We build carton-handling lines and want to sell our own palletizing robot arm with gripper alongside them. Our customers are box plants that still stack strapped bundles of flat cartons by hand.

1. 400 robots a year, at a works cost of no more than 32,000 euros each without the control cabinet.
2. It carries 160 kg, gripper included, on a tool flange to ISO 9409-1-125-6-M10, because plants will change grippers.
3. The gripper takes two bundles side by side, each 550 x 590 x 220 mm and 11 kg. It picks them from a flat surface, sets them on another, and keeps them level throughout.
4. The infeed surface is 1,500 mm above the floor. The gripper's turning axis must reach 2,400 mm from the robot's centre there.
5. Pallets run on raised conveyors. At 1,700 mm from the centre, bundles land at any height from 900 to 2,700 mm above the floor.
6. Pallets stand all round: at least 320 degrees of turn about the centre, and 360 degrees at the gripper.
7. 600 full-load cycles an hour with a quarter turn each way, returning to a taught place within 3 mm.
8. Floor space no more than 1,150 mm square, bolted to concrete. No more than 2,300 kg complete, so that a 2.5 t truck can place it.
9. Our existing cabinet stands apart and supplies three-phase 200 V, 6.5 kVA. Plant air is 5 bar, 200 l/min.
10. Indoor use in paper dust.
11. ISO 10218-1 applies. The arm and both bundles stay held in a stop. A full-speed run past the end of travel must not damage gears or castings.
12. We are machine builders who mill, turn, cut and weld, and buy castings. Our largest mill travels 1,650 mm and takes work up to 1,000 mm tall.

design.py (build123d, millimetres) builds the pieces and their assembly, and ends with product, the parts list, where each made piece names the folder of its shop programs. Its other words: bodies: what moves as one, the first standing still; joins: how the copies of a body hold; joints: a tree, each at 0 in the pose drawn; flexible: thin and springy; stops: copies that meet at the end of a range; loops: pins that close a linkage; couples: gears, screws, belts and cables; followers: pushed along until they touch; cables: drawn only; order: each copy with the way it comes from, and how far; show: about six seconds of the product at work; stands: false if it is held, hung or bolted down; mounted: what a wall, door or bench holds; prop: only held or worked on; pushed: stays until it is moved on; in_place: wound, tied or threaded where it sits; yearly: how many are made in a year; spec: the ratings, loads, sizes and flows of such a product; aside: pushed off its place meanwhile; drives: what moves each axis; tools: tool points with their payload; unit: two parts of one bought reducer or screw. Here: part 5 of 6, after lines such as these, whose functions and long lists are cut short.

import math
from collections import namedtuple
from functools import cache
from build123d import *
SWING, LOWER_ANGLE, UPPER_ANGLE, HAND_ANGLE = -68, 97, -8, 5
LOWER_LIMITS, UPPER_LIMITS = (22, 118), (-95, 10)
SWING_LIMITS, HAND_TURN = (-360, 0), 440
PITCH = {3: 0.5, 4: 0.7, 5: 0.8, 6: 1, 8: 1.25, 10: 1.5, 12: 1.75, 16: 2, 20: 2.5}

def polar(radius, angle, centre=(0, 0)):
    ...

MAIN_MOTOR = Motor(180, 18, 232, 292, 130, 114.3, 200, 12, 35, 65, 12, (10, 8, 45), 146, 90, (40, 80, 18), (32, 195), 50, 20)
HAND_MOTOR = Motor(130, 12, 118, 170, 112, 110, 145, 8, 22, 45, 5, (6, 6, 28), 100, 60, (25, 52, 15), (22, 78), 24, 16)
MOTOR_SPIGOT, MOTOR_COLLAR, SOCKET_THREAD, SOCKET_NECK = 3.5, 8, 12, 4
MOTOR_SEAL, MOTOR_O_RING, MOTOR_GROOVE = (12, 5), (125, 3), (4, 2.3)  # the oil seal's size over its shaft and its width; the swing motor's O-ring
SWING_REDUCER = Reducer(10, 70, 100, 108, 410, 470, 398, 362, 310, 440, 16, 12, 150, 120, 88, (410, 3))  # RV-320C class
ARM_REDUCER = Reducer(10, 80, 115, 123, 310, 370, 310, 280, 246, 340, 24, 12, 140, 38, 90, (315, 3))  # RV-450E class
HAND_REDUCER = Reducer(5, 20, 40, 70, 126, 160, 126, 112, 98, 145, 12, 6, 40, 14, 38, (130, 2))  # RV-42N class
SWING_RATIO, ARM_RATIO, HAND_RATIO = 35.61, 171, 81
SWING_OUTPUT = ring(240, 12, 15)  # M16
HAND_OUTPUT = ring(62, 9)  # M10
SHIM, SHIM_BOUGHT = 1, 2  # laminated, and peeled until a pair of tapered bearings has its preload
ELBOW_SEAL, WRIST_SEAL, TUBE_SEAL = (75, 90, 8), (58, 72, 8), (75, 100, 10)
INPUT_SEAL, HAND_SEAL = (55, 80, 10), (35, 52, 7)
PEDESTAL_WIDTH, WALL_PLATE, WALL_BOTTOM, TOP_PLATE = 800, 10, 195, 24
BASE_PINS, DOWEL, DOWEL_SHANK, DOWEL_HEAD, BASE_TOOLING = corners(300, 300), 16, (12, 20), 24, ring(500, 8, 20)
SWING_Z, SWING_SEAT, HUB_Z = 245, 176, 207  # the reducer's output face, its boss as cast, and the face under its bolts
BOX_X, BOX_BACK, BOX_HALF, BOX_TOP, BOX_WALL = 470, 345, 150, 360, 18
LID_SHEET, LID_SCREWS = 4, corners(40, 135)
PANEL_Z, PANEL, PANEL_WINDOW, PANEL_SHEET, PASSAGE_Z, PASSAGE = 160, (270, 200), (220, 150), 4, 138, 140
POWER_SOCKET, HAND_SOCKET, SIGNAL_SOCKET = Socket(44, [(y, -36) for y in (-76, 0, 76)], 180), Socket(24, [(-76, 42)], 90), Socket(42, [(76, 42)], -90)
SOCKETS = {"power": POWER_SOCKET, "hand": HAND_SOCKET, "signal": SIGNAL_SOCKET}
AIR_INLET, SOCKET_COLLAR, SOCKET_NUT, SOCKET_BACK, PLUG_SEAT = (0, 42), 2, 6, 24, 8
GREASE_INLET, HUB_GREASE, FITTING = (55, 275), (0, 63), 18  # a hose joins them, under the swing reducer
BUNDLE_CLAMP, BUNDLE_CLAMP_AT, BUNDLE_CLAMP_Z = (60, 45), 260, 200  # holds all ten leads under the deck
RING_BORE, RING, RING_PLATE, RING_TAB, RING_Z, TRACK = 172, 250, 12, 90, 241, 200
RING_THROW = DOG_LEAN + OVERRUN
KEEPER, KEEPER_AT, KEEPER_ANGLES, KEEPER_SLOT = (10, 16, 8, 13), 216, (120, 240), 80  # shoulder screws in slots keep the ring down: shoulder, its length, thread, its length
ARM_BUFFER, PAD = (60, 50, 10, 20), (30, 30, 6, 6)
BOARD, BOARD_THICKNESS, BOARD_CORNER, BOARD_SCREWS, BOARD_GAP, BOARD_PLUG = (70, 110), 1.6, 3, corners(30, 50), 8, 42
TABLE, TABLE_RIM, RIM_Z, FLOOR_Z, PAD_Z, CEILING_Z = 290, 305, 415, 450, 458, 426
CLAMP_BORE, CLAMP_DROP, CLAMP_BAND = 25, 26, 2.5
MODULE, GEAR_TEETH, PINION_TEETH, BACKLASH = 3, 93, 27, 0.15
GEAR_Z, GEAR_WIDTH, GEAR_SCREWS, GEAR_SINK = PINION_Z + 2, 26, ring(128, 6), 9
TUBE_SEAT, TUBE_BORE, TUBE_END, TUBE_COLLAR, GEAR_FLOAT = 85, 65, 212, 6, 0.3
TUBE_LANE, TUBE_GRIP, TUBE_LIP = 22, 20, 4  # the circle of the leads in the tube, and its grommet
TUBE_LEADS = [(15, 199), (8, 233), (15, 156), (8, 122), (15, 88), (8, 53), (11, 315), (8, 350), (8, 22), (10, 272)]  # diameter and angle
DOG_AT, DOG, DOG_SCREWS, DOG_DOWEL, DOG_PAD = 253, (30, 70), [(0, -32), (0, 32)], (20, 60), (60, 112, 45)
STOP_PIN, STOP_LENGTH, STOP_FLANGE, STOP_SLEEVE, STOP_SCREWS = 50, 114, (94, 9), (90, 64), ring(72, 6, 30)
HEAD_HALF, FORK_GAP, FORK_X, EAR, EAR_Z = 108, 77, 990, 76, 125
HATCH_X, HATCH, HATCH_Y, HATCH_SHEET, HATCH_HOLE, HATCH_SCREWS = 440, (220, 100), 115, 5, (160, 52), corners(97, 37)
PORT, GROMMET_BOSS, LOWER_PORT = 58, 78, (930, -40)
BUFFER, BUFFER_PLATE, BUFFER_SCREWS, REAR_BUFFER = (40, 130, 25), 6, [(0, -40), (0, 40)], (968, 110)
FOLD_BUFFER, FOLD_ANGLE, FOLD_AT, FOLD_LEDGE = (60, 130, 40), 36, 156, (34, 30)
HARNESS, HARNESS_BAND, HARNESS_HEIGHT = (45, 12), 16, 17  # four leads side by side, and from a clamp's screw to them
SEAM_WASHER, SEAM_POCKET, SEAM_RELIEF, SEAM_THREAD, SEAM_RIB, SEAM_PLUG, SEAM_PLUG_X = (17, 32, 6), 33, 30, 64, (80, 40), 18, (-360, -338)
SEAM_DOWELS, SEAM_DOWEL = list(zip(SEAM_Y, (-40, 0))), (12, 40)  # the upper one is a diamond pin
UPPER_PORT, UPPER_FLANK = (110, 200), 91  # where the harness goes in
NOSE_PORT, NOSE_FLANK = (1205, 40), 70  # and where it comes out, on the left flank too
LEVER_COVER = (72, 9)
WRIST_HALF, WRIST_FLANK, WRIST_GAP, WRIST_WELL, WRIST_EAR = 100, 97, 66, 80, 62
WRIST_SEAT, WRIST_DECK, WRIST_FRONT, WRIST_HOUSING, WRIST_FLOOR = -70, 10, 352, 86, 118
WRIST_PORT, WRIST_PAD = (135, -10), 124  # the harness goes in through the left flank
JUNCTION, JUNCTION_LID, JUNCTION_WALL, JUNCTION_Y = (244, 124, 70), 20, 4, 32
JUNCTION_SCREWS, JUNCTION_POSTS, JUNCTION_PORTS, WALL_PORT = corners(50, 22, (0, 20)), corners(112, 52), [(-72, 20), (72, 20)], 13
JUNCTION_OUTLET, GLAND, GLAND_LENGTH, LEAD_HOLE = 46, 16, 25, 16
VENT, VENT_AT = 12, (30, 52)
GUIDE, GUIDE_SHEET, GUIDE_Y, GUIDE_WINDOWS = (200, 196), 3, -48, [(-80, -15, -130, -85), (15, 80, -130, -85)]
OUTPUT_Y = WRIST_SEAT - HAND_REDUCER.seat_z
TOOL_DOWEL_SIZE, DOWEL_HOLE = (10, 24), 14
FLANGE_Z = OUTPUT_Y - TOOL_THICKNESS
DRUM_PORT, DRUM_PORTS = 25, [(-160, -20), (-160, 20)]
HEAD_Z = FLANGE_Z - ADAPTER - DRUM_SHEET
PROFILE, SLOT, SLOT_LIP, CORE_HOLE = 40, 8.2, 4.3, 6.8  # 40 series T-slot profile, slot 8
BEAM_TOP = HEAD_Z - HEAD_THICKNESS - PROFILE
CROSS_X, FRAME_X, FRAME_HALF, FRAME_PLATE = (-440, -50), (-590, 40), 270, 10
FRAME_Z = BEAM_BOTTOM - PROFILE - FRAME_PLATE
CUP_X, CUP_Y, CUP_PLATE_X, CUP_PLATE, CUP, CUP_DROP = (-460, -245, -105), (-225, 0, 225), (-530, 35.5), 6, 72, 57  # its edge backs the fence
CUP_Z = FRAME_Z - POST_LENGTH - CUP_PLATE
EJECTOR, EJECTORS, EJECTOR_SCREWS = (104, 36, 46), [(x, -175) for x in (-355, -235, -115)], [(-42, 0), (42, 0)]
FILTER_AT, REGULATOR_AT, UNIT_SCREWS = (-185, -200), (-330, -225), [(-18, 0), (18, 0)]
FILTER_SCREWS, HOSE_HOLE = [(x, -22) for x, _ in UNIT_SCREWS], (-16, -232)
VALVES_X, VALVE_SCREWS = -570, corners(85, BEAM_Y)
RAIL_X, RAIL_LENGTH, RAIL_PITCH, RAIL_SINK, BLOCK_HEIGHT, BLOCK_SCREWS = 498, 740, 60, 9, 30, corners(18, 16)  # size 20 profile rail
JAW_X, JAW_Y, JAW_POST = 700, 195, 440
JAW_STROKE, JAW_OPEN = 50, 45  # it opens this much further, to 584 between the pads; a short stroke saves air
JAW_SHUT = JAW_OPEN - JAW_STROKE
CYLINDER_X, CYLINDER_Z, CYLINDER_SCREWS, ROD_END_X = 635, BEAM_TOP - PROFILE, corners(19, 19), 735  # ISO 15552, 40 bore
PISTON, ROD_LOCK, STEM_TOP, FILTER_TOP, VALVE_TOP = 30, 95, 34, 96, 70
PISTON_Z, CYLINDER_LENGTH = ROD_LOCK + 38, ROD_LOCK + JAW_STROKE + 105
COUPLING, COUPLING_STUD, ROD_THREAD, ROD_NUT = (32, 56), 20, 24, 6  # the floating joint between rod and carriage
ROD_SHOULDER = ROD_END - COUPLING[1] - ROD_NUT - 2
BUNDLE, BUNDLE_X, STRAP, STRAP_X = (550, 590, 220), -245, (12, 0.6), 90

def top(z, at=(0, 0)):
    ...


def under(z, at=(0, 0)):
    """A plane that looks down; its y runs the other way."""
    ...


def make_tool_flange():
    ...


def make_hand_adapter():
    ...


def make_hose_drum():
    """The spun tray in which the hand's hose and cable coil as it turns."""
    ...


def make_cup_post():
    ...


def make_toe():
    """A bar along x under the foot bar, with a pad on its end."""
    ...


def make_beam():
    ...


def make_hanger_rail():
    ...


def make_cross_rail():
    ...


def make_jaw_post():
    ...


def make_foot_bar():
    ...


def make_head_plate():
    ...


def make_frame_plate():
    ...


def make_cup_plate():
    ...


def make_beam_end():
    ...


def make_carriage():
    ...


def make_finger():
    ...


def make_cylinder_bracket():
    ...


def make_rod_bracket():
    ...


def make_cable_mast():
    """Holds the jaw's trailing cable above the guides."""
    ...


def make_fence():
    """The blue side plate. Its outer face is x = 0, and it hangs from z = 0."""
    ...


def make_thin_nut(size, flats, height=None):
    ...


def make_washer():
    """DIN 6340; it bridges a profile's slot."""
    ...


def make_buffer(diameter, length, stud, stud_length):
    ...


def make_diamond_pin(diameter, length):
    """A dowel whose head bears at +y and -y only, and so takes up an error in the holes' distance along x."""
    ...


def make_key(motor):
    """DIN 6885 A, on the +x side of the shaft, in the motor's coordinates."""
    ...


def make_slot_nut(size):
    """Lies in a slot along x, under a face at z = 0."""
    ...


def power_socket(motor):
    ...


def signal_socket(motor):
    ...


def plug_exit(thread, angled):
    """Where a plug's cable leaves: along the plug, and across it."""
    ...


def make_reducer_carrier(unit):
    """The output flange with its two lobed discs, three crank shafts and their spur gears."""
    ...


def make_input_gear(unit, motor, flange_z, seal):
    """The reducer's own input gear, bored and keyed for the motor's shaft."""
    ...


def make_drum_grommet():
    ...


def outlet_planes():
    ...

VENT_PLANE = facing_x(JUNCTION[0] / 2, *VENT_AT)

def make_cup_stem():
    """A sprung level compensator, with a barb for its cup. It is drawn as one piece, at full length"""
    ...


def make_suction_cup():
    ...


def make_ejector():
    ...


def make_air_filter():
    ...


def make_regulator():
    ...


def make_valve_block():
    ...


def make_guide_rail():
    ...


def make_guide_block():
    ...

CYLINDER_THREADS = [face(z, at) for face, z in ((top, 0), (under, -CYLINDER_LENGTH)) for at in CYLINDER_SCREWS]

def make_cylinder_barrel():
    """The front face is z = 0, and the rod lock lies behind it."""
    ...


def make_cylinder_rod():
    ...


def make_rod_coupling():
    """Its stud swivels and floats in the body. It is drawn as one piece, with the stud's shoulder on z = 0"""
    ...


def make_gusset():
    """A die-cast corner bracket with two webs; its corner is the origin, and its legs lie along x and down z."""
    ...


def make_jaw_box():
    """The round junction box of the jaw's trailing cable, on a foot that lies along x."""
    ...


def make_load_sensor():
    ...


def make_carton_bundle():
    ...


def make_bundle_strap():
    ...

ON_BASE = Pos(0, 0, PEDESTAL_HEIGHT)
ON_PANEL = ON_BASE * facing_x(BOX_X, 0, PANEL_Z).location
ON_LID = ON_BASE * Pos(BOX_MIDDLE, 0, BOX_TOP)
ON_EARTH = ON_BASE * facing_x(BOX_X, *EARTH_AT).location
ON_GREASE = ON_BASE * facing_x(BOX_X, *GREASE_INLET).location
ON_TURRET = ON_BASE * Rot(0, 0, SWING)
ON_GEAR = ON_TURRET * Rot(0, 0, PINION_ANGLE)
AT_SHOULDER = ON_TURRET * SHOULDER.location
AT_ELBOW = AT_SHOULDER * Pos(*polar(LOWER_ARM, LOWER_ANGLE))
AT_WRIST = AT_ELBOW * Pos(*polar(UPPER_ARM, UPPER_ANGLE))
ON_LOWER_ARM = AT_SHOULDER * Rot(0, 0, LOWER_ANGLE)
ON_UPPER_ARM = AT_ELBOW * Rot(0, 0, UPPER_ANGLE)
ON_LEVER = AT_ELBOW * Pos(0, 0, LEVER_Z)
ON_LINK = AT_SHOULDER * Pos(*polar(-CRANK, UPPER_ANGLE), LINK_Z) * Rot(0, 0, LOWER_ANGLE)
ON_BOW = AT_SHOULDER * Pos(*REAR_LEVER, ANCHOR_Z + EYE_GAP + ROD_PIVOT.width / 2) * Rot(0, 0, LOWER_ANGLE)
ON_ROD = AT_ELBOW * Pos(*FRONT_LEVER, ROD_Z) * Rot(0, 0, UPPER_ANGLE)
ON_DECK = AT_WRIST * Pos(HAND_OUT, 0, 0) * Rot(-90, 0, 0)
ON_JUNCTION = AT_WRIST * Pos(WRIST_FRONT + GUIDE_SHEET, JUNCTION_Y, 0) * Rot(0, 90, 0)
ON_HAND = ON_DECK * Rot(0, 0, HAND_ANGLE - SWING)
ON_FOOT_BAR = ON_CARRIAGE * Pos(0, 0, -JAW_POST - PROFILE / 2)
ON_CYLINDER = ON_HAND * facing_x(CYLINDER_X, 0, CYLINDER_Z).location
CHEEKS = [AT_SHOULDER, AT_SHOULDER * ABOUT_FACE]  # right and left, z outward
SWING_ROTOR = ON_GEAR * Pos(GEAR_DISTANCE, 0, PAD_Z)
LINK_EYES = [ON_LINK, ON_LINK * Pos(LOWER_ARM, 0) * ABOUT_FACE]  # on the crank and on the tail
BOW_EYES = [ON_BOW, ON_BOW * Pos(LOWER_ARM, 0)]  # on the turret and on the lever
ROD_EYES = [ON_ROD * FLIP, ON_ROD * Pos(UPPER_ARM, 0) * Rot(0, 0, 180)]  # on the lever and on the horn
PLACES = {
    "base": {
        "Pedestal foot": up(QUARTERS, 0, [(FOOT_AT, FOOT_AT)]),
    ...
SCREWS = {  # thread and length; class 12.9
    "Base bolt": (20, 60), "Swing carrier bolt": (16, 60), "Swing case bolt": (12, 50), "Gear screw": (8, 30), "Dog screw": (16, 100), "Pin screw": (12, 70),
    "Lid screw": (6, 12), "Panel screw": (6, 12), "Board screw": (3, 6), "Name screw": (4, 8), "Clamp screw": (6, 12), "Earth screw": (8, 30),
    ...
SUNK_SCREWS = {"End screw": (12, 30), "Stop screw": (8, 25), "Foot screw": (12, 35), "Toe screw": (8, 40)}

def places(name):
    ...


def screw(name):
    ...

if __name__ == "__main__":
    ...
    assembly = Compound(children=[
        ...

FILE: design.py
        *[place * make_key(HAND_MOTOR) for place in places("Hand motor key")],  # Hand motor key
        *[place * make_input_gear(HAND_REDUCER, HAND_MOTOR, WRIST_DECK - OUTPUT_Y, HAND_SEAL) for place in places("Hand reducer input")],  # Hand reducer input
        *[place * screw("Hand input screw") for place in places("Hand input screw")],  # Hand input screw
        *[place * make_reducer_carrier(HAND_REDUCER) for place in places("Hand reducer carrier")],  # Hand reducer carrier
        *[place * make_tool_flange() for place in places("Tool flange")],  # Tool flange
        *[place * screw("Flange screw") for place in places("Flange screw")],  # Flange screw
        *[place * make_diamond_pin(*TOOL_DOWEL_SIZE) for place in places("Tool dowel")],  # Tool dowel
        *[place * make_hand_adapter() for place in places("Hand adapter")],  # Hand adapter
        *[place * make_hose_drum() for place in places("Hose drum")],  # Hose drum
        *[place * make_drum_grommet() for place in places("Drum grommet")],  # Drum grommet
        *[place * make_head_plate() for place in places("Head plate")],  # Head plate
        *[place * screw("Hand screw") for place in places("Hand screw")],  # Hand screw
        *[place * make_hanger_rail() for place in places("Hanger rail")],  # Hanger rail
        *[place * make_beam() for place in places("Beam")],  # Beam
        *[place * make_washer() for place in places("Washer")],  # Washer
        *[place * screw("Hanger screw") for place in places("Hanger screw")],  # Hanger screw
        *[place * make_slot_nut(8) for place in places("Slot nut M8")],  # Slot nut M8
        *[place * make_slot_nut(5) for place in places("Slot nut M5")],  # Slot nut M5
        *[place * make_beam_end() for place in places("Beam end")],  # Beam end
        *[place * make_beam_end() for place in places("Blue beam end")],  # Blue beam end
        *[place * screw("Profile screw") for place in places("Profile screw")],  # Profile screw
        *[place * make_guide_rail() for place in places("Guide rail")],  # Guide rail
        *[place * screw("Rail screw") for place in places("Rail screw")],  # Rail screw
        *[place * make_valve_block() for place in places("Valve block")],  # Valve block
        *[place * make_cylinder_bracket() for place in places("Cylinder bracket")],  # Cylinder bracket
        *[place * screw("Bracket screw") for place in places("Bracket screw")],  # Bracket screw
        *[place * make_cylinder_barrel() for place in places("Cylinder barrel")],  # Cylinder barrel
        *[place * screw("Cylinder screw") for place in places("Cylinder screw")],  # Cylinder screw
        *[place * make_cross_rail() for place in places("Cross rail")],  # Cross rail
        *[place * make_frame_plate() for place in places("Frame plate")],  # Frame plate
        *[place * screw("Frame screw") for place in places("Frame screw")],  # Frame screw
        *[place * make_air_filter() for place in places("Air filter")],  # Air filter
        *[place * make_regulator() for place in places("Regulator")],  # Regulator
        *[place * make_ejector() for place in places("Ejector")],  # Ejector
        *[place * screw("Unit screw") for place in places("Unit screw")],  # Unit screw
        *[place * make_fence() for place in places("Fence")],  # Fence
        *[place * screw("Fence screw") for place in places("Fence screw")],  # Fence screw
        *[place * make_finger() for place in places("Finger")],  # Finger
        *[place * make_buffer(*PAD) for place in places("Jaw pad")],  # Jaw pad
        *[place * screw("Finger screw") for place in places("Finger screw")],  # Finger screw
        *[place * make_cup_post() for place in places("Cup post")],  # Cup post
        *[place * make_cup_plate() for place in places("Cup plate")],  # Cup plate
        *[place * screw("Post screw") for place in places("Post screw")],  # Post screw
        *[place * make_cup_stem() for place in places("Cup stem")],  # Cup stem
        *[place * make_suction_cup() for place in places("Suction cup")],  # Suction cup
        *[place * make_carton_bundle() for place in places("Carton bundle")],  # Carton bundle
        *[place * make_bundle_strap() for place in places("Bundle strap")],  # Bundle strap
        *[place * make_guide_block() for place in places("Guide block")],  # Guide block
        *[place * make_carriage() for place in places("Carriage")],  # Carriage

        *[place * screw("Block screw") for place in places("Block screw")],  # Block screw
        *[place * screw("Carriage screw") for place in places("Carriage screw")],  # Carriage screw
        *[place * make_cable_mast() for place in places("Cable mast")],  # Cable mast
        *[place * make_cylinder_rod() for place in places("Cylinder rod")],  # Cylinder rod
        *[place * make_rod_coupling() for place in places("Rod coupling")],  # Rod coupling
        *[place * make_rod_bracket() for place in places("Rod bracket")],  # Rod bracket
        *[place * make_thin_nut(12, 18) for place in places("Rod nut")],  # Rod nut
        *[place * make_jaw_post() for place in places("Jaw post")],  # Jaw post
        *[place * screw("Jaw screw") for place in places("Jaw screw")],  # Jaw screw
        *[place * make_gusset() for place in places("Gusset")],  # Gusset
        *[place * make_foot_bar() for place in places("Foot bar")],  # Foot bar
        *[place * make_toe() for place in places("Toe")],  # Toe
        *[place * screw("Toe screw") for place in places("Toe screw")],  # Toe screw
        *[place * make_jaw_box() for place in places("Jaw box")],  # Jaw box
        *[place * make_load_sensor() for place in places("Load sensor")],  # Load sensor
    ])


# ---------------------------------------------------------------- The product
EAST, WEST, NORTH, SOUTH, UP, DOWN = (1, 0, 0), (-1, 0, 0), (0, 1, 0), (0, -1, 0), (0, 0, 1), (0, 0, -1)


def copies(name, *numbers):
    return [f"{name}-{k}" for k in numbers or range(1, len(places(name)) + 1)]


def copies_on(body):
    names, earlier = [], list(PLACES)[:list(PLACES).index(body)]
    for name, here in PLACES[body].items():
        first = 1 + sum(len(PLACES[other].get(name, [])) for other in earlier)
        names += copies(name, *range(first, first + len(here)))
    return names


def point(frame, *at):
    return [round(v, 3) for v in (frame * Pos(*at or (0, 0, 0))).position]


def heading(frame, *way):
    return [round(v, 6) for v in ((frame * Pos(*way or UP)).position - frame.position).normalized()]


def made(material, finish, *names):
    return {name: {"folder": name.lower().replace(" ", "_"), "material": material, "finish": finish} for name in names}


def bought(title, **parts):
    """The parts of a bought thing, each as (finish, material, grams, threads ...)."""
    return {name.replace("_", " "): {"bought": title, "finish": finish, "material": material, "grams": grams, **({"threads": threads} if threads else {})}
            for name, (finish, material, grams, *threads) in parts.items()}


def tapped(size, depth, planes, pitch=None):
    return [{"male": False, "d": size, "pitch": pitch or PITCH[size], "from": point(plane.location), "to": point(plane.location, 0, 0, -depth)} for plane in planes]


def threaded(size, length, plane, pitch=None):
    return {"male": True, "d": size, "pitch": pitch or PITCH[size], "from": point(plane.location), "to": point(plane.location, 0, 0, length)}


def motor_pieces(kind, title, motor, grams):
    frame, stator, rotor, brake, bearing, encoder, cover, key, seal = grams
    return bought(title, **{
        f"{kind} frame": (BLACK, ALLOY, frame, threaded(motor.power, SOCKET_THREAD, power_socket(motor), 1.5)), f"{kind} stator": ("copper", STEEL, stator),
        f"{kind} rotor": ("steel", STEEL, rotor, *tapped(motor.end, 2.5 * motor.end + 1, [under(-motor.shaft_length)])), f"{kind} brake": ("blackened steel", STEEL, brake),
        f"{kind} bearing": ("steel", STEEL, bearing), f"{kind} encoder": ("dark grey plastic", "PA6", encoder), f"{kind} key": ("steel", STEEL, key),
        f"{kind} cap": (BLACK, ALLOY, cover, threaded(motor.signal, SOCKET_THREAD, signal_socket(motor), 1.5)), f"{kind} seal": ("black rubber", RUBBER, seal)})


def reducer_pieces(kind, title, grams, threads=(), input_threads=()):
    case, carrier, gear, bearing, seal = grams
    return bought(title, **{f"{kind} case": (GREY, STEEL, case), f"{kind} carrier": ("steel", STEEL, carrier, *threads), f"{kind} input": ("steel", STEEL, gear, *input_threads),
                            f"{kind} bearing": ("steel", STEEL, bearing), f"{kind} seal": ("black rubber", RUBBER, seal)})


def plug_piece(name, title, thread, grams):
    return bought(title, **{name: (BLACK, ALLOY, grams, *tapped(thread, SOCKET_THREAD, [under(0)], 1.5))})


def connector_pieces(kind, title, grams):
    thread = SOCKETS[kind].thread
    socket, nut = (BLACK, ALLOY, grams[0], threaded(thread, PLUG_SEAT + SOCKET_THREAD, top(0), 1.5)), (BLACK, ALLOY, grams[2], *tapped(thread, SOCKET_NUT, [under(0)], 1.5))
    return {**bought(f"rear-mounting circular socket M{thread}, {title}, with backshell and cable clamp", **{f"Base {kind} socket": socket}),
            **bought(f"jam nut M{thread} x 1.5 for a socket", **{f"Base {kind} nut": nut}),
            **plug_piece(f"Base {kind} plug", f"angled circular plug M{thread}, {title}", thread, grams[1])}


def buffer_piece(name, kind, sizes, finish, material, grams):
    return bought("{} buffer {} x {} with M{} stud".format(kind, *sizes), **{name: (finish, material, grams, threaded(*sizes[2:], under(0)))})


def seal_piece(name, sizes, grams):
    return bought("radial shaft seal DIN 3760 AS {} x {} x {}, NBR".format(*sizes), **{name: ("black rubber", RUBBER, grams)})


def bearing_pieces(title, inner, outer, grams):
    return bought(title, **{inner: ("steel", "bearing steel 100Cr6", round(0.66 * grams)), outer: ("steel", "bearing steel 100Cr6", round(0.34 * grams))})


def put(name, travel, *numbers, way=UP):
    """Copies come in along their own axis; those that come the same way share a step."""
    steps = {}
    for copy in copies(name, *numbers):
        steps.setdefault(tuple(heading(places(name)[int(copy.rsplit("-")[-1]) - 1], *way)), []).append(copy)
    return [{"put": names, "from": list(source), "travel": travel} for source, names in steps.items()]


def fasten(name, *numbers):
    return put(name, (SCREWS | SUNK_SCREWS)[name][1] + 3, *numbers)


def reach_in(name, travel, aside, *numbers):
    """Copies that are brought in from the side under an overhang, and then along their own axis."""
    return [{"put": copies(name, k), "path": [[travel * v for v in heading(places(name)[k - 1])], [400 * v for v in aside]]} for k in numbers]


def bring(names, frame, travel, *way):
    return [{"put": names, "from": heading(frame, *way), "travel": travel}]


def first(*names):
    return [{"put": list(names)}]


def group(name, *steps):
    return [{"group": name, "steps": [step for some in steps for step in some]}]


def span(start, count):
    return range(start, start + count)


def motor_copies(kind, k):
    return [f"{kind} {part}-{k}" for part in ("frame", "stator", "rotor", "brake", "encoder", "cap", "key", "seal")] + copies(f"{kind} bearing", 2 * k - 1, 2 * k)


def reducer_copies(kind, k):
    return [f"{kind} {part}-{k}" for part in ("case", "carrier", "seal")] + copies(f"{kind} bearing", 2 * k - 1, 2 * k)


def close_end(k):
    return put("End plate", 15, k) + put("End screw", 35, k)


def fill_eye(kind, k, eye, inner, screws):
    return bring([f"{kind} bearing outer-{k}", f"{kind} bearing inner-{inner}"], eye, 45) + put(f"{kind} ring", 12, k) + fasten("Ring screw", *span(screws, 4))


def pin_eye(k):
    return put("Rod pin", 45, k) + fasten("Pin screw", k)


def fit_shoulder(k):
    """One shoulder drive: reducer, motor plate, motor."""
    cheek, side = CHEEKS[k - 1], ("right", "left")[k - 1]
    return (group(f"{side} reducer", first(*reducer_copies("Arm reducer", k)), put("Arm reducer O-ring", 6, 2 * k - 1), put("Arm reducer O-ring", 90, 2 * k, way=DOWN))
            + bring([f"@{side} reducer"], cheek, 130) + fasten("Output bolt", *span(9 * k - 8, 9))
            + put("Motor plate", 20, k) + fasten("Cheek screw", *span(24 * k - 23, 24)) + put("Input seal", 25, k) + put("Grease plug", 12, 2 * k, 2 * k + 1)
            + group(f"{side} motor", first(*motor_copies("Main motor", k + 1)), put("Arm reducer input", 65, k, way=DOWN), fasten("Input bolt", k))
            + bring([f"@{side} motor"], cheek, 110) + fasten("Main motor bolt", *span(4 * k + 1, 4)))


def hinge(name, on, moves, frame, limits=None, drawn=0, **more):
    travel = {"range": [limit - drawn for limit in limits]} if limits else {}
    return {"name": name, "type": "hinge", "on": on, "moves": moves, "at": point(frame), "axis": heading(frame), **travel, **more}


GREY, BLACK, BLUE = "#cfccc2 paint", "#1c1c1e paint", "#1f56b4 paint"  # the grey is C25-80B
STEEL, ALLOY, RUBBER = "steel C45", "aluminium 6061-T6", "rubber NBR"
WALL_COPIES = copies("Hatch wall") + copies("Pedestal wall")


# ---- Cable ways. A route is a list of stations: body, point, direction.
def route(body, frame, *stations):
    return [[body, point(frame, *at), heading(frame, *toward)] for at, toward in stations]


def cable(d, *routes, finish="black rubber"):
    return {"d": d, "finish": finish, "through": [station for some in routes for station in some]}


def into_plug(body, name, k, thread, angled=True):
    reach, across = plug_exit(thread, angled)
    return route(body, places(name)[k - 1], ((0, across, reach), SOUTH if angled else DOWN))


def from_base(start, k):
    """From the back of the connector panel through the clamp under the deck, in a loop down the pedestal, and up the swing axis.

    The leads hang straight at mid-range, and 1.4 m lie between the clamp and the tube's grommet: they twist 130 degrees a metre at most.
    """
    angle, (wide, deep) = TUBE_LEADS[k][1], BASE_LOOP
    x, y = polar(TUBE_LANE, angle + sum(SWING_LIMITS) / 2)
    clamp_z = BUNDLE_CLAMP_Z - BUNDLE_CLAMP[0] / 2 - CLAMP_BAND
    return (route("base", ON_PANEL, (start, DOWN))
            + route("base", ON_BASE, ((BUNDLE_CLAMP_AT + 30, y, clamp_z + x), WEST), ((BUNDLE_CLAMP_AT - 10, y, clamp_z + x), WEST), ((wide - x, y, clamp_z - 100), DOWN), ((wide - x, y, -deep), DOWN),
                    ((wide / 2, y, x - deep - wide / 2), WEST), ((x, y, -deep), UP))
            + route("turret", ON_TURRET, ((*polar(TUBE_LANE, angle - 30), TUBE_END - TUBE_LIP), UP), ((*polar(TUBE_LANE, angle), PAD_Z + TUBE_COLLAR - TUBE_GRIP), UP),
                    ((*polar(TUBE_LANE, angle), PAD_Z + TUBE_COLLAR + TUBE_LIP), UP)))


def behind(socket, k=0, pin=None):
    """Where a lead leaves the back of a socket."""
    return (*(socket.places[k] if pin is None else polar(13, 72 * pin, socket.places[k])), PANEL_SHEET - SOCKET_BACK)


def from_plug(kind, k=0):
    reach, across = plug_exit(SOCKETS[kind].thread, True)
    return route("base", places(f"Base {kind} plug")[k], ((0, across, reach), NORTH))


def to_swing_motor(lift):
    return route("turret", ON_TURRET, ((-110, 50, 535 + lift), (-1, 0.2, -0.2)), ((-235, 45, 505 + lift), WEST), ((-300, -30, 505 + lift), (0, -1, 0.1)))


def to_right_motor(lift, lane):
    return (route("turret", ON_TURRET, ((-100, 68, 525 + lift), (-1, 0.3, -0.4)), ((-235, 68, 472 + lift), WEST), ((-312, -70, 468 + lift), SOUTH), ((-215, -215, 462 + lift), (1, -0.8, 0)))
            + route("turret", CLAMPS[0], ((0, lane - CLAMP_DROP, 15), EAST)) + route("turret", ON_TURRET, ((120, -400 - lift, 455 + lift), (1, -1, 0))))


def to_left_motor(lift, lane):
    return (route("turret", ON_TURRET, ((-60, 52, 560 + lift), (-1, 0.4, 0)), ((-150, 76, 525 + lift), (-1, 0.8, -0.6)), ((-168, 170, 480 + lift), (0.2, 1, -0.3)), ((-105, 265, 462 + lift), (1, 0.8, 0)))
            + route("turret", CLAMPS[1], ((0, lane - CLAMP_DROP, 15), WEST)) + route("turret", ON_TURRET, ((105, 400 + lift, 455 + lift), (1, 1, 0))))


def along_arms(z):
    """The wrist harness, four leads side by side: up the lower arm, in a loop left of the elbow, along the upper arm, and in a bow left of the wrist's pivot.

    That bow is gripped at both ends and crosses the pivot's axis, so it needs little slack. It is tautest when the arm is highest, and stays 60 mm above all that turns with the hand.
    """
    (out_x, out_y), (in_x, in_y), (port_x, port_y), (wrist_x, wrist_y), bow = LOWER_PORT, UPPER_PORT, NOSE_PORT, WRIST_PORT, 2.2 * z - 230
    return (route("lower arm", ON_LOWER_ARM, ((-50, 10, z), EAST), ((HATCH_X - 170, 45, z), (1, 0.2, 0)), ((HATCH_X + HARNESS_BAND, HATCH_Y - HARNESS_HEIGHT, z), EAST), ((HATCH_X + 180, 45, z), (1, -0.35, 0)),
                  ((800, out_y, z), EAST), ((out_x + z, out_y, 25 - HEAD_HALF), DOWN), ((out_x + z, out_y, -HEAD_HALF - 8), DOWN), ((out_x + 45 + z, out_y - 10, bow), (1, -0.3, -1)))
            + route("upper arm", ON_UPPER_ARM, ((in_x - 20, in_y - 40 - z, bow), (0.4, 1, 1)), ((in_x, in_y - z, -UPPER_FLANK - 8), UP), ((in_x, in_y - z, 14 - UPPER_FLANK), UP),
                  ((in_x + 100, in_y - z, 20), EAST), ((600, 160 - z, 20), (1, -0.15, 0)), ((port_x - 75, port_y + 8 - z, 20), (1, -0.2, 0)),
                  ((port_x, port_y - z, 14 - NOSE_FLANK), DOWN), ((port_x, port_y - z, -NOSE_FLANK - 8), DOWN), ((port_x + 65, port_y - 25 - z, 15 - WRIST_BOW), (1, -0.4, -0.35)))
            + route("wrist", AT_WRIST, ((wrist_x - 60, wrist_y - 6 - z, -WRIST_BOW), EAST), ((wrist_x, wrist_y - z, -WRIST_FLANK - 8), UP), ((wrist_x, wrist_y - z, -WRIST_WELL - 5), UP)))


def past_motor(z):
    return route("wrist", AT_WRIST, ((210, JUNCTION_Y + 36, z), EAST), ((WRIST_FRONT + GUIDE_SHEET + JUNCTION_WALL + 1, JUNCTION_Y + 20, z), EAST))


def round_drum(k, radius, angles):
    """Out of the junction box, and coiled nearly three times in the drum: the coil winds in and out by 40 mm as the hand turns."""
    coil = [((*polar(radius, angle), HEAD_Z + 68 - 3.5 * n), (*polar(1, angle + 90), -0.02)) for n, angle in enumerate(angles)]
    return (route("wrist", ON_JUNCTION, ((JUNCTION_PORTS[k][0], 8 - JUNCTION[1] / 2, JUNCTION_OUTLET), SOUTH), ((JUNCTION_PORTS[k][0], -JUNCTION[1] / 2 - GLAND_LENGTH, JUNCTION_OUTLET), SOUTH))
            + route("hand", ON_HAND, *coil, ((*DRUM_PORTS[k], HEAD_Z), DOWN)))


def on_hand(*stations):
    return route("hand", ON_HAND, *stations)


def down_jaw(x, y, start):
    """Down the far post and along the foot bar to a load sensor."""
    return route("jaw", ON_FOOT_BAR, ((x, JAW_Y - 28, start), DOWN), ((x, JAW_Y - 28, 130), DOWN), ((0, y + 27, PROFILE / 2 + 30), (0, -0.5, -1)))


def to_cup(ejector, x, y):
    side = 1 if y > ejector[1] else -1
    port, cup = Vector(ejector[0] + y / 12, ejector[1] + side * EJECTOR[1] / 2, EJECTOR_Z), Vector(x, y, EJECTOR_Z)
    toward = (cup - port).normalized()
    level = [(tuple(cup - toward * 25), tuple(toward))] if (cup - port).length > 80 else []
    return on_hand((tuple(port), (0, side, 0)), *level, ((x, y, CUP_Z + STEM_TOP), DOWN))


def to_ejector(k):
    """The lead to an ejector's two valves and its switch: round the frame's corner and along its underside."""
    (x, y), aside, z = EJECTORS[k], 6 * k, FRAME_Z - 13
    return on_hand(((VALVES_X - 12 - 24 * k, -92, VALVE_Z - 18), SOUTH), ((-600 - aside, -240, -290), (0, -0.6, -1)), ((-570 - aside, -290, -400), DOWN), ((-480, -250 - aside, -430), (1, 0.6, 0)),
                   ((-410, y - 40 - aside, z), EAST), ((x - 15, y - 40 - aside, z), EAST), ((x + 15, y - EJECTOR[1] / 2, z), NORTH))


def to_floor(start, y):
    """From the base's connectors down the pedestal, toward the cabinet."""
    side = PEDESTAL_WIDTH / 2 + 16
    return start + route("base", Pos(), ((side + 30, y, 1420), (-0.2, 0, -1)), ((side + 2, y, 1200), DOWN), ((side + 2, y, 200), DOWN), ((side + 130, y, 14), EAST))


BASE_LOOP, WRIST_BOW, VALVE_Z, EJECTOR_Z = (150, 200), 180, BEAM_TOP + VALVE_TOP, FRAME_Z - 24


product = {
    "name": "Palletizing robot with bundle hand",
    "yearly": 400,
    "pieces": {
        **made("mild steel S235", GREY, "Pedestal foot", "Pedestal leg", "Pedestal wall", "Hatch wall", "Pedestal hatch", "Pedestal top", "Box lid", "Connector panel", "Link tube", "Rod tube"),
        **made("ductile iron", GREY, "Base", "Turret", "Motor plate", "Lower arm", "Crank"),
        **made("aluminium A356", GREY, "Upper arm", "Tail", "Lever", "Bow"),  # all A356 comes from the foundry in the T6 temper
        **made("aluminium A356", BLACK, "Wrist"),
        **made("cast steel", GREY, "Link eye", "Rod eye"),
        **made("alloy steel 42CrMo4", "steel", "Elbow shaft", "Wrist shaft", "Link pin", "Rod pin", "Crank stub"),
        **made("alloy steel 42CrMo4", "blackened steel", "Stop pin"),
        **made("structural steel S355", GREY, "Stop ring", "Stop block"),
        **made("steel C45", "steel", "Elbow spacer", "Wrist spacer", "Lever spacer", "Cone spacer", "Rod spacer", "Link spacer", "End plate", "Elbow end plate", "Tail washer", "Cable tube"),
        **made("steel C45", "blackened steel", "Tool flange", "Swing dog"),
        **made("case-hardening steel 16MnCr5", "steel", "Centre gear", "Swing pinion"),
        **made("mild steel S235", "blackened steel", "Finger", "Arm hatch"),
        **made("mild steel S235", "zinc steel", "Cylinder bracket", "Rod bracket"),
        **made(ALLOY, "aluminium", "Elbow cap", "Seal cap", "Wrist cap", "Rod ring", "Link ring", "Hand adapter", "Head plate", "Frame plate", "Cup plate", "Cup post",
               "Carriage", "Toe", "Buffer foot"),
        **made(ALLOY, BLACK, "Lever cap"),
        **made(ALLOY, "#c8cacc paint", "Beam end"),
        "Blue beam end": {"folder": "beam_end", "material": ALLOY, "finish": "#7fa8d8 paint"},
        **made("aluminium 6063-T6", "aluminium", "Beam", "Hanger rail", "Cross rail", "Jaw post", "Foot bar"),
        **made("aluminium 6063-T6", BLACK, "Swing buffer"),
        **made("aluminium 3003-H14", "aluminium", "Hose drum"),
        **made("aluminium 5052-H32", BLUE, "Fence"),
        **made("aluminium 5052-H32", BLACK, "Hose guide"),
        **made("aluminium 5052-H32", "aluminium", "Cable mast"),
        **made("aluminium 5052-H32", "#5c6562 paint", "Name plate"),
        **made("FR4", "green plastic", "Battery board"),
        **motor_pieces("Main motor", "AC servo motor 5 kW 200 V at 1500 rpm (3000 at most), 180 frame, with oil seal, 24 V 44 N m brake, absolute encoder and thermal protector", MAIN_MOTOR,
                       (5500, 9500, 5600, 2200, 370, 200, 500, 25, 6)),
        **motor_pieces("Hand motor", "AC servo motor 1.5 kW 200 V at 2000 rpm (4500 at most), 130 frame, with oil seal, 24 V 8.5 N m brake, absolute encoder and thermal protector", HAND_MOTOR,
                       (1700, 2100, 1400, 800, 130, 150, 250, 8, 4)),
        **reducer_pieces("Swing reducer", f"hollow cycloidal reducer of the RV-320C class, 3136 N m, {SWING_RATIO}:1", (28000, 45000, 3000, 2000, 150), tapped(16, 28, [under(0, at) for at in SWING_OUTPUT]),
                         tapped(8, 16, [top(GEAR_Z - SWING_Z, at) for at in GEAR_SCREWS])),
        **reducer_pieces("Arm reducer", f"cycloidal reducer of the RV-450E class, 4410 N m, {ARM_RATIO}:1", (21500, 40500, 800, 1600, 100)),
        **reducer_pieces("Hand reducer", f"cycloidal reducer of the RV-42N class, 412 N m, {HAND_RATIO}:1", (2600, 3400, 200, 130, 12), tapped(10, 19, [under(0, at) for at in HAND_OUTPUT])),
        **bearing_pieces("tapered roller bearing 32013 X", "Elbow bearing cone", "Elbow bearing cup", 630),
        **bearing_pieces("tapered roller bearing 32010 X", "Wrist bearing cone", "Wrist bearing cup", 380),
        **bearing_pieces("sealed spherical roller bearing BS2-2210-2RS/C3, 50 x 90 x 28", "Foot bearing inner", "Foot bearing outer", 700),
        **bearing_pieces("ball bearing 6816", "Gear bearing inner", "Gear bearing outer", 150),
        **bearing_pieces("ball bearing 6818", "Sun bearing inner", "Sun bearing outer", 280),
        **bearing_pieces("double-row angular contact ball bearing 3006-2RS", "Rod bearing inner", "Rod bearing outer", 170),
        **bearing_pieces("sealed spherical roller bearing BS2-2208-2RS, 40 x 80 x 28", "Link bearing inner", "Link bearing outer", 570),
        **seal_piece("Tube seal", TUBE_SEAL, 45), **seal_piece("Input seal", INPUT_SEAL, 35), **seal_piece("Elbow seal", ELBOW_SEAL, 22),
        **seal_piece("Wrist seal", WRIST_SEAL, 16), **seal_piece("Hand seal", HAND_SEAL, 12),
        **{f"{kind} reducer O-ring": {"bought": "ORING {}x{}".format(*unit.o_ring)} for kind, unit in (("Swing", SWING_REDUCER), ("Arm", ARM_REDUCER), ("Hand", HAND_REDUCER))},
        **{name: {"bought": "ISO4762 M{}x{}".format(*size), "finish": "blackened steel"} for name, size in SCREWS.items()},
        **{name: {"bought": "ISO10642 M{}x{}".format(*size), "finish": "blackened steel"} for name, size in SUNK_SCREWS.items()},
        **bought("diamond dowel pin, hardened and ground, {} m6 x {}".format(*TOOL_DOWEL_SIZE), Tool_dowel=("steel", "steel", 12)),
        **bought("diamond dowel pin, hardened and ground, {} m6 x {}".format(*SEAM_DOWEL), Tail_diamond_pin=("steel", "steel", 28)),
        "Tail dowel": {"bought": "ISO2338 {}x{}".format(*SEAM_DOWEL)},
        "Motor O-ring": {"bought": "ORING {}x{}".format(*MOTOR_O_RING)},
        "Thin nut": {"bought": "ISO4035 M16x1.5"},
        "Rod nut": {"bought": "ISO4035 M12x1.25"},
        "Earth nut": {"bought": "ISO4035 M8"},
        **bought("toothed lock washer DIN 6798 A8.4", Earth_washer=("zinc steel", STEEL, 0.8)),
        **bought("shoulder screw ISO 7379 {} x {}, M{}".format(*KEEPER), Keeper_screw=("blackened steel", STEEL, 24, threaded(*KEEPER[2:], under(0)))),
        **bought("shouldered locating pin, head 15.7 x 24, shank {} x {}".format(*DOWEL_SHANK), Base_dowel=("steel", STEEL, 54)),
        **bought("hardened dowel pin ISO 8734 {} x {}".format(*DOG_DOWEL), Dog_dowel=("steel", "bearing steel 100Cr6", 147)),
        **bought("clamping washer DIN 6340 for M8, 23 x 4", Washer=("blackened steel", STEEL, 11)),
        **bought(f"laminated shim 65 x 73 x {SHIM_BOUGHT}, in layers of 0.025, peeled to about {SHIM}", Elbow_shim=("steel", "stainless steel 304", 8)),
        **bought(f"laminated shim 50 x 57 x {SHIM_BOUGHT}, in layers of 0.025, peeled to about {SHIM}", Wrist_shim=("steel", "stainless steel 304", 5)),
        **bought("sealing cover {} x {}, NBR with a bright steel face".format(*LEVER_COVER), Lever_cover=("zinc steel", RUBBER, 45)),
        **bought("bonded floor anchor M20 with nut and washer", Floor_anchor=("zinc steel", STEEL, 200)),
        **bought("grease nipple DIN 71412 A M8", Grease_nipple=("zinc steel", STEEL, 5, threaded(8, 7, under(0)))),
        **bought("screw plug M8 with collar and sealing ring", Grease_plug=("zinc steel", STEEL, 5, threaded(8, 8, under(0)))),
        **bought("push-in fitting M8 for 6 mm grease tube", Grease_fitting=("nickel", "brass C360", 14, threaded(8, 8, under(0)))),
        **bought("urethane buffer tube {} x {} x {}".format(STOP_PIN, *STOP_SLEEVE), Stop_sleeve=("black rubber", "TPU", 340)),
        **buffer_piece("Arm buffer", "urethane", ARM_BUFFER, "black rubber", "TPU", 190),
        **bought("urethane buffer {} x {} x {} on a steel plate".format(*BUFFER), Elbow_buffer=("black rubber", "TPU", 340)),
        **bought("urethane buffer {} x {} x {}, 90 Shore A, on a steel plate".format(*FOLD_BUFFER), Fold_buffer=("black rubber", "TPU", 660)),
        **bought("split cable grommet for a 58 mm hole, gripping four leads", Grommet=("black rubber", "rubber EPDM", 45)),
        **bought(f"sealing plug for a {SEAM_POCKET} mm bore", Tail_plug=("#cfccc2 rubber", "rubber EPDM", 9)),
        **bought("blind grommet for a 58 mm hole", Blank_grommet=("grey rubber", "rubber EPDM", 55)),
        **bought(f"split cable grommet for a {TUBE_BORE} mm bore, gripping ten leads", Tube_grommet=("black rubber", "rubber EPDM", 70)),
        **bought(f"split cable bush for a {TUBE_BORE} mm bore", Tube_bush=("black rubber", "rubber EPDM", 15)),
        **bought("cable grommet for a 25 mm hole", Drum_grommet=("black rubber", "rubber EPDM", 4)),
        **bought("cable grommet for a 16 mm hole", Lead_grommet=("black rubber", "rubber EPDM", 1)),
        **bought("cable gland M16 x 1.5 for 5 to 10 mm", Box_gland=("black plastic", "PA6", 8, threaded(GLAND, 8, under(0), 1.5))),
        **bought("pressure vent M12 x 1.5", Box_vent=("black plastic", "PA6", 5, threaded(VENT, 8, under(0), 1.5))),
        **bought("cable clamp for four leads, with its tie", Harness_clamp=("black plastic", "PA6", 12)),
        **bought(f"cushioned cable clip DIN 3016, {CLAMP_BORE} mm", Cable_clamp=("zinc steel", "steel DC01", 35)),
        **bought(f"cushioned cable clip DIN 3016, {BUNDLE_CLAMP[0]} mm", Bundle_clamp=("zinc steel", "steel DC01", 75)),
        **bought("hexagon spacer M3 x 8, male and female", Board_spacer=("brass", "brass C360", 2, threaded(3, LID_SHEET, under(0)), *tapped(3, 6, [top(BOARD_GAP)]))),
        **connector_pieces("power", "keyed for its own axis, 4 poles of 80 A 500 V and 2 for the brake", (190, 330, 14)),
        **connector_pieces("hand", "keyed, 4 poles of 30 A 500 V and 2 for the brake", (50, 90, 7)),
        **connector_pieces("signal", "keyed, 48 poles of 5 A 50 V", (160, 240, 13)),
        **plug_piece("Swing power plug", "angled motor plug, keyed, 4 poles of 80 A 500 V and 2 for the brake", MAIN_MOTOR.power, 380),
        **plug_piece("Swing encoder plug", "angled encoder plug, keyed, 10 poles", MAIN_MOTOR.signal, 60),
        **plug_piece("Shoulder power plug", "straight motor plug, keyed, 4 poles of 80 A 500 V and 2 for the brake", MAIN_MOTOR.power, 380),
        **plug_piece("Shoulder encoder plug", "straight encoder plug, keyed, 10 poles", MAIN_MOTOR.signal, 60),
        **plug_piece("Hand power plug", "angled motor plug, keyed, 4 poles of 30 A 500 V and 2 for the brake", HAND_MOTOR.power, 90),
        **plug_piece("Hand encoder plug", "small angled encoder plug, keyed, 10 poles", HAND_MOTOR.signal, 40),
        **bought("bulkhead push-in fitting for 10 mm tube", Air_inlet=("nickel", "brass C360", 55, threaded(16, 22, under(0), 1.5))),
        **bought("die-cast terminal box 244 x 124 x 90, with 11 terminals",
                 Junction_box=("#aab4b8 paint", ALLOY, 1100, *tapped(4, 12, [top(JUNCTION[2], at) for at in JUNCTION_POSTS]), *tapped(GLAND, JUNCTION_WALL, outlet_planes(), 1.5),
                               *tapped(VENT, JUNCTION_WALL, [VENT_PLANE], 1.5)),
                 Terminal_strip=("grey plastic", "PA6", 110)),
        **bought("lid of the terminal box, with gasket", Junction_lid=("#aab4b8 paint", ALLOY, 450)),
        **bought("slot nut, slot 8, M8", Slot_nut_M8=("zinc steel", STEEL, 11, *tapped(8, 9.2, [top(-1.3)]))),
        **bought("slot nut, slot 8, M5", Slot_nut_M5=("zinc steel", STEEL, 13, *tapped(5, 9.2, [top(-1.3)]))),
        **bought(f"profile rail guide, size 20, {RAIL_LENGTH} long, with its two blocks", Guide_rail=("blackened steel", STEEL, 1600),
                 Guide_block=("steel", STEEL, 420, *tapped(5, 8, [top(BLOCK_HEIGHT, at) for at in BLOCK_SCREWS]))),
        **bought(f"double-acting pneumatic cylinder ISO 15552, 40 x {JAW_STROKE}, cushioned, with a spring-applied rod lock and two reed switches",
                 Cylinder_barrel=("aluminium", ALLOY, 1500, *tapped(6, 16, CYLINDER_THREADS)),
                 Cylinder_rod=("chrome", STEEL, 460, threaded(12, ROD_THREAD, top(ROD_SHOULDER), 1.25))),
        **bought("self-aligning rod coupling M12 x 1.25, which gives 1 mm and 4 degrees each way",
                 Rod_coupling=("zinc steel", STEEL, 220, threaded(12, COUPLING_STUD, top(0), 1.25), *tapped(12, COUPLING_STUD, [under(-COUPLING[1])], 1.25))),
        **bought("die-cast corner bracket 80 x 80 for 40 mm profile, slot 8", Gusset=("aluminium", "aluminium A380", 150)),
        **bought("valve terminal with fieldbus node, 16 inputs and 8 outputs, a monitored dump valve, and the jaw's and rod lock's valves, 24 V 8 W", Valve_block=("dark grey plastic", ALLOY, 2600)),
        **bought("compact vacuum ejector with normally open supply valve, blow-off valve, check valve, vacuum filter and vacuum switch, 24 V 3 W, 60 l/min", Ejector=("dark grey plastic", "PA6-GF30", 190)),
        **bought("fine compressed-air filter, 110 mm bowl", Air_filter=("#1450c8 plastic", "PC", 520, *tapped(5, 9, [under(0, at) for at in FILTER_SCREWS]))),
        **bought("filter regulator with gauge and pressure switch, 10 bar", Regulator=("aluminium", ALLOY, 480, *tapped(5, 9, [under(0, at) for at in UNIT_SCREWS]))),
        **bought("sprung level compensator M16 x 1.5", Cup_stem=("zinc steel", STEEL, 85, threaded(16, 20, top(0), 1.5))),
        **bought("bellows suction cup, 72 mm", Suction_cup=("#86c232 rubber", RUBBER, 35)),
        **buffer_piece("Jaw pad", "rubber", PAD, "#4d5a34 rubber", RUBBER, 28),
        **bought("round junction box 90 x 36 with foot and two cable grips", Jaw_box=("#1450c8 plastic", "PA6", 110)),
        **bought("photoelectric sensor 24 V with bracket", Load_sensor=("black plastic", "PBT-GF30", 40)),
        "Carton bundle": {"bought": "bundle of flat cartons", "finish": "#a07c4c paint", "material": "card", "grams": 11000, "prop": True},
        "Bundle strap": {"bought": "packing strap {} x {}".format(*STRAP), "finish": "white plastic", "material": "PP", "grams": 10, "prop": True, "flexible": True}},
    "bodies": {body: copies_on(body) for body in PLACES},
    "joins": [
        *[[leg, other, "weld"] for k, leg in enumerate(copies("Pedestal leg")) for other in (f"Pedestal foot-{k + 1}", "Pedestal top-1", WALL_COPIES[k - 3], WALL_COPIES[k])],
        ["Stop block-1", "Stop ring-1", "weld"],
        *[[eye, f"{kind} tube-1", "weld"] for kind in ("Link", "Rod") for eye in copies(f"{kind} eye")],
        *[[pin, seat, "press"] for pins, seat in (
            (copies("Base dowel"), "Pedestal top-1"), (["Tube seal-1"], "Base-1"), (["Cable tube-1"], "Turret-1"), (["Tube grommet-1", "Tube bush-1"], "Cable tube-1"),
            (["Sun bearing inner-1"], "Swing reducer input-1"), (["Lever cover-1"], "Lever cap-1"), (["Elbow shaft-1", "Wrist shaft-1", "Tail dowel-1", "Tail diamond pin-1"], "Upper arm-1"),
            (["Gear bearing outer-1"], "Centre gear-1"), (["Dog dowel-1"], "Swing dog-1"), (["Input seal-1"], "Motor plate-1"), (["Input seal-2"], "Motor plate-2"),
            (["Stop sleeve-1"], "Stop pin-1"), (["Foot bearing outer-1", "Elbow seal-1", "Elbow seal-2", "Grommet-1"], "Lower arm-1"), (["Elbow seal-3"], "Seal cap-1"),
            (["Crank stub-1"], "Crank-1"), (["Grommet-2", "Grommet-3", "Blank grommet-1"], "Upper arm-1"), (copies("Tail plug"), "Tail-1"), (["Wrist seal-1"], "Lever-1"),
            (["Wrist seal-2", "Wrist seal-3", "Hand seal-1", "Grommet-4"], "Wrist-1"), (["Tool dowel-1"], "Tool flange-1"),
            (copies("Lead grommet", 1, 2), "Junction box-1"), (copies("Lead grommet", 1, 2), "Hose guide-1"), (["Lead grommet-3"], "Frame plate-1"), (["Lead grommet-4"], "Cable mast-1")) for pin in pins],
        *[[strap, "Carton bundle-1", "tie"] for strap in copies("Bundle strap")],
        *[[grommet, "Hose drum-1", "snap"] for grommet in copies("Drum grommet")],
        *[[cup, stem, "press"] for cup, stem in zip(copies("Suction cup"), copies("Cup stem"))]],
    "joints": [
        hinge("swing", "base", "turret", ON_BASE, SWING_LIMITS, SWING),
        hinge("stop ring", "base", "stop ring", ON_BASE * Pos(0, 0, RING_Z), (-RING_THROW, RING_THROW)),  # the dog carries it along at either end of the swing
        hinge("swing gear", "turret", "swing gear", ON_GEAR),
        hinge("swing rotor", "turret", "swing rotor", SWING_ROTOR),
        # The controller also keeps the two arms 38 to 147 degrees apart, and the elbow's buffers stop them beyond that, so two corners of these ranges don't exist
        hinge("reach", "turret", "lower arm", AT_SHOULDER, LOWER_LIMITS, LOWER_ANGLE, after={"lift": -15}),
        hinge("lift", "turret", "crank", AT_SHOULDER, UPPER_LIMITS, UPPER_ANGLE, after={"reach": -52}),
        hinge("reach rotor", "turret", "reach rotor", AT_SHOULDER),
        hinge("lift rotor", "turret", "lift rotor", AT_SHOULDER),
        hinge("elbow", "lower arm", "upper arm", AT_ELBOW),
        hinge("drive link", "crank", "drive link", ON_LINK),
        hinge("lever", "upper arm", "lever", ON_LEVER),
        hinge("bow", "turret", "bow", ON_BOW),
        hinge("rod", "lever", "rod", ON_ROD),
        hinge("wrist", "upper arm", "wrist", AT_WRIST),
        hinge("hand", "wrist", "hand", ON_HAND, (-HAND_TURN / 2, HAND_TURN / 2)),
        hinge("hand rotor", "wrist", "hand rotor", ON_DECK),
        {"name": "jaw", "type": "slide", "on": "hand", "moves": "jaw", "at": point(ON_CYLINDER), "axis": heading(ON_CYLINDER), "range": [JAW_SHUT, JAW_OPEN]}],
    "loops": [{"between": pair, "at": point(eye), "axis": heading(AT_SHOULDER)}
              for pair, eye in ((["drive link", "upper arm"], LINK_EYES[1]), (["bow", "lever"], BOW_EYES[1]), (["rod", "wrist"], ROD_EYES[1]))],

    "couples": [
        {"follows": "swing gear", "drive": "swing", "ratio": SWING_RATIO, "between": ["Swing reducer input-1", "Swing reducer carrier-1"], "unit": True},
        {"follows": "swing rotor", "drive": "swing gear", "ratio": -GEAR_TEETH / PINION_TEETH, "between": ["Swing pinion-1", "Centre gear-1"]},
        {"follows": "reach rotor", "drive": "reach", "ratio": ARM_RATIO, "between": ["Arm reducer input-1", "Arm reducer carrier-1"], "unit": True},
        {"follows": "lift rotor", "drive": "lift", "ratio": ARM_RATIO, "between": ["Arm reducer input-2", "Arm reducer carrier-2"], "unit": True},
        {"follows": "hand rotor", "drive": "hand", "ratio": HAND_RATIO, "between": ["Hand reducer input-1", "Hand reducer carrier-1"], "unit": True}],
    "followers": [{"joint": "stop ring", "between": ["Stop block-1", "Swing dog-1"], "pushed": True}],
    "stops": [{"joint": "jaw", "at": end, "between": ["Cylinder rod-1", "Cylinder barrel-1"]} for end in (JAW_SHUT, JAW_OPEN)]
             + [{"joint": "stop ring", "at": end, "between": ["Stop block-1", buffer]} for end, buffer in zip((-RING_THROW, RING_THROW), copies("Swing buffer"))],
    # The main motors give 31.8 N m at 31 A, and 82 N m at the amplifiers' limit of 80 A up to 1500 rpm, falling to 45 N m at 3000; the hand's gives 7.2 (21 at 27 A).
    # The gearing passes 80%, and the reducers' own ratings cap it. The rated torques are a cycle's mean, at half speed or less.
    # With 160 kg, the hand included, weight asks 3,520 N m of the reach drive and 2,800 of the lift drive at most (the parallelograms share the moment),
    # against 6,150 at full speed, which each reaches in about 0.3 s.
    # The nine cups hold 1,100 N at 0.4 bar of vacuum. The jaw is a clamp for a second bundle, beside that one: its pads press it against the fingers' pads
    # with 520 N at 5 bar, which holds 620 N by friction against 108 N of weight.
    "drives": [
        {"joint": "swing", "by": ["Main motor stator-1", "Main motor rotor-1"], "rated": 3120, "peak": 7840, "speed": 145, "brake": True},
        {"joint": "reach", "by": ["Main motor stator-2", "Main motor rotor-2"], "rated": 4350, "peak": 11000, "speed": 105, "brake": True},
        {"joint": "lift", "by": ["Main motor stator-3", "Main motor rotor-3"], "rated": 4350, "peak": 11000, "speed": 105, "brake": True},
        {"joint": "hand", "by": ["Hand motor stator-1", "Hand motor rotor-1"], "rated": 412, "peak": 1029, "speed": 333, "brake": True},
        {"joint": "jaw", "by": ["Cylinder barrel-1", "Cylinder rod-1"], "rated": 520, "peak": 630, "speed": 500, "brake": True}],
    "tools": [{"on": "Tool flange-1", "at": point(ON_HAND, 0, 0, FLANGE_Z), "payload_kg": 160}],
    # Rails, all from the cabinet (three-phase 200 V, 6.5 kVA), which has the breaker and the fuses, and whose dual stop circuit drops the amplifiers' contactors, the brakes and the hand's dump valve:
    #   swing, reach and lift amplifiers, 200 V, 31 A (80 A peak), with 24 V 1.2 A brake outputs: a cable and a power socket each, then a 15 mm lead each (4 x 6 and 2 x 0.75 mm2)
    #   hand amplifier, 200 V, 9 A (27 A peak), with a 24 V 0.8 A brake output: hand socket, then the 11 mm lead (4 x 1.5 and 2 x 0.75 mm2)
    #   protective earth: power socket, then the 6 mm lead to the base's own earth screw, and the fourth core of each motor's lead to its frame
    #   four encoder inputs, 5 V 0.2 A each: signal socket, then a shielded 8 mm lead each; the battery board holds their counts at 3.6 V, behind its diodes and a 100 mA fuse
    #   hand supply, 24 V 2 A, fused, with the fieldbus pair and its shield, and the dump valve's two stop lines and two monitor lines (nine terminals): signal socket, the 8 mm lead to the
    #     junction box and on to the valve terminal, whose node has a lead to each ejector's valves and switch, to the pressure switch, the reed switches and the load sensors
    #   air, 5 bar, 180 l/min: inlet, the 10 mm hose to the filter regulator and the valve terminal; through its dump valve to the cylinder and its rod lock, so that a stop vents and locks the jaw;
    #     ahead of that valve, through the fine filter to the ejectors, which keep the vacuum in a stop and blow it off on command
    "cables": [
        *[cable(18, to_floor(from_plug("power", k), y)) for k, (y, _) in enumerate(POWER_SOCKET.places)],
        cable(13, to_floor(from_plug("hand"), -160)),
        cable(18, to_floor(from_plug("signal"), 192)),
        cable(10, to_floor(route("base", ON_PANEL, ((*AIR_INLET, PANEL_SHEET + 22), UP), ((30, -20, 110), SOUTH), ((38, -130, 85), (0, -1, -0.4))), 38)),
        cable(6, route("base", ON_PANEL, (behind(POWER_SOCKET, 0, 2), DOWN), ((-100, 20, -75), NORTH)), route("base", ON_EARTH, ((0, -40, -68), NORTH), ((0, 0, -SCREWS["Earth screw"][1]), UP)), finish="#9bbd2f rubber"),
        cable(4, route("base", ON_LID, ((0, BOARD_PLUG, -BOARD_GAP - 10), DOWN), ((-28, -20, -70), SOUTH), ((-28, -95, -105), DOWN), ((-28, -20, -135), NORTH)),  # a loop lets the lid come off
              route("base", ON_PANEL, (behind(SIGNAL_SOCKET), UP))),
        cable(6, route("base", ON_GREASE, ((0, 0, -BOX_WALL - FITTING), DOWN)),
              route("base", ON_BASE, ((385, 85, 225), DOWN), ((320, 95, 170), WEST), ((70, 80, 140), WEST), ((*HUB_GREASE, HUB_Z - FITTING), UP)), finish="white plastic"),
        cable(15, from_base(behind(POWER_SOCKET, 2), 0), to_swing_motor(0), into_plug("turret", "Swing power plug", 1, MAIN_MOTOR.power)),
        cable(8, from_base(behind(SIGNAL_SOCKET, pin=0), 1), to_swing_motor(16), route("turret", ON_TURRET, ((-268, -52, 630), UP)), into_plug("turret", "Swing encoder plug", 1, MAIN_MOTOR.signal)),
        cable(15, from_base(behind(POWER_SOCKET, 1), 2), to_right_motor(0, -4.5), into_plug("turret", "Shoulder power plug", 1, MAIN_MOTOR.power, False)),
        cable(8, from_base(behind(SIGNAL_SOCKET, pin=1), 3), to_right_motor(13, 7.5), into_plug("turret", "Shoulder encoder plug", 1, MAIN_MOTOR.signal, False)),
        cable(15, from_base(behind(POWER_SOCKET, 0), 4), to_left_motor(0, -4.5), into_plug("turret", "Shoulder power plug", 2, MAIN_MOTOR.power, False)),
        cable(8, from_base(behind(SIGNAL_SOCKET, pin=2), 5), to_left_motor(13, 7.5), into_plug("turret", "Shoulder encoder plug", 2, MAIN_MOTOR.signal, False)),
        cable(11, from_base(behind(HAND_SOCKET), 6), along_arms(5), into_plug("wrist", "Hand power plug", 1, HAND_MOTOR.power)),
        cable(8, from_base(behind(SIGNAL_SOCKET, pin=3), 7), along_arms(-5), into_plug("wrist", "Hand encoder plug", 1, HAND_MOTOR.signal)),
        cable(8, from_base(behind(SIGNAL_SOCKET, pin=4), 8), along_arms(-16), route("wrist", AT_WRIST, ((150, 35, -48), (0.7, 1, 0.2))), past_motor(-JUNCTION_PORTS[1][0]), route("wrist", ON_JUNCTION, ((33, -14, 42), WEST))),
        cable(8, route("wrist", ON_JUNCTION, ((33, -24, JUNCTION_OUTLET - 2), EAST)), round_drum(1, 140, range(20, 840, 65)),
              on_hand(((-230, 20, BEAM_TOP + 18), WEST), ((VALVES_X + 72, 20, BEAM_TOP + 22), WEST))),
        cable(10, from_base((*AIR_INLET, PANEL_SHEET - 22), 9), along_arms(16), route("wrist", AT_WRIST, ((136, -15, 10), (0.1, 0.4, 1))), past_motor(-JUNCTION_PORTS[0][0]), round_drum(0, 124, range(-30, 840, 72)),
              on_hand(((-215, -60, BEAM_TOP + 18), (-0.6, -1, 0)), ((-255, -175, BEAM_TOP - 30), (0, -0.6, -1)), ((REGULATOR_AT[0] + 28, REGULATOR_AT[1], FRAME_Z + 40), WEST))),
        cable(10, on_hand(((REGULATOR_AT[0] - 28, REGULATOR_AT[1], FRAME_Z + 40), (-1, 0, 0.3)), ((-415, -222, -315), (-1, 0, 0.8)), ((-530, -190, -265), (-1, 0.8, 0.2)), ((VALVES_X, -80, BEAM_TOP + 22), NORTH))),
        cable(10, on_hand(((VALVES_X - 36, -60, VALVE_Z), UP), ((-505, -100, -125), EAST), ((-390, -150, -270), (0.4, 0, -1)), ((FILTER_AT[0] - 45, FILTER_AT[1] + 31, FRAME_Z + 50), (1, -0.3, 0)))),
        cable(10, on_hand(((*FILTER_AT, FRAME_Z + FRAME_PLATE + FILTER_TOP), UP), ((-110, -220, -150), EAST), ((HOSE_HOLE[0], HOSE_HOLE[1], -260), DOWN), ((*HOSE_HOLE, FRAME_Z + FRAME_PLATE), DOWN),
                          ((EJECTORS[2][0] + 35, EJECTORS[2][1], FRAME_Z - 36), (-1, 0.4, 0)))),
        *[cable(8, on_hand(((b[0] - 35, b[1], FRAME_Z - 36), WEST), ((a[0] + 35, a[1], FRAME_Z - 36), WEST))) for a, b in zip(EJECTORS, EJECTORS[1:])],
        *[cable(6, to_cup(at, x, y)) for at, x in zip(EJECTORS, CUP_X) for y in CUP_Y],
        cable(8, on_hand(((VALVES_X + 72, -45, BEAM_TOP + 22), EAST), ((-300, -65, CYLINDER_Z), EAST), ((340, -68, CYLINDER_Z), EAST),
                         ((CYLINDER_X - CYLINDER_LENGTH + 20, -27, CYLINDER_Z), NORTH))),
        cable(8, on_hand(((VALVES_X + 72, 55, BEAM_TOP + 22), EAST), ((-300, 65, CYLINDER_Z), EAST), ((455, 68, CYLINDER_Z), EAST), ((CYLINDER_X - ROD_LOCK - 20, 27, CYLINDER_Z), SOUTH))),
        cable(6, on_hand(((VALVES_X + 72, 40, BEAM_TOP + 22), EAST), ((-300, 52, CYLINDER_Z + 16), EAST), ((540, 55, CYLINDER_Z + 16), EAST), ((CYLINDER_X - ROD_LOCK / 2, 27, CYLINDER_Z + 12), SOUTH))),
        cable(5, on_hand(((VALVES_X + 72, 0, BEAM_TOP + 22), EAST), ((-300, -52, CYLINDER_Z + 16), EAST), ((400, -55, CYLINDER_Z + 16), EAST), ((450, -27, CYLINDER_Z + 12), NORTH))),
        *[cable(5, to_ejector(k)) for k in range(len(EJECTORS))],
        cable(5, on_hand(((VALVES_X + 12, -92, VALVE_Z - 18), SOUTH), ((-500, -160, -235), (1, -0.3, -0.5)), ((-370, -172, -325), (1, 0, -0.5)), ((REGULATOR_AT[0], REGULATOR_AT[1] + 25, FRAME_Z + 50), SOUTH))),
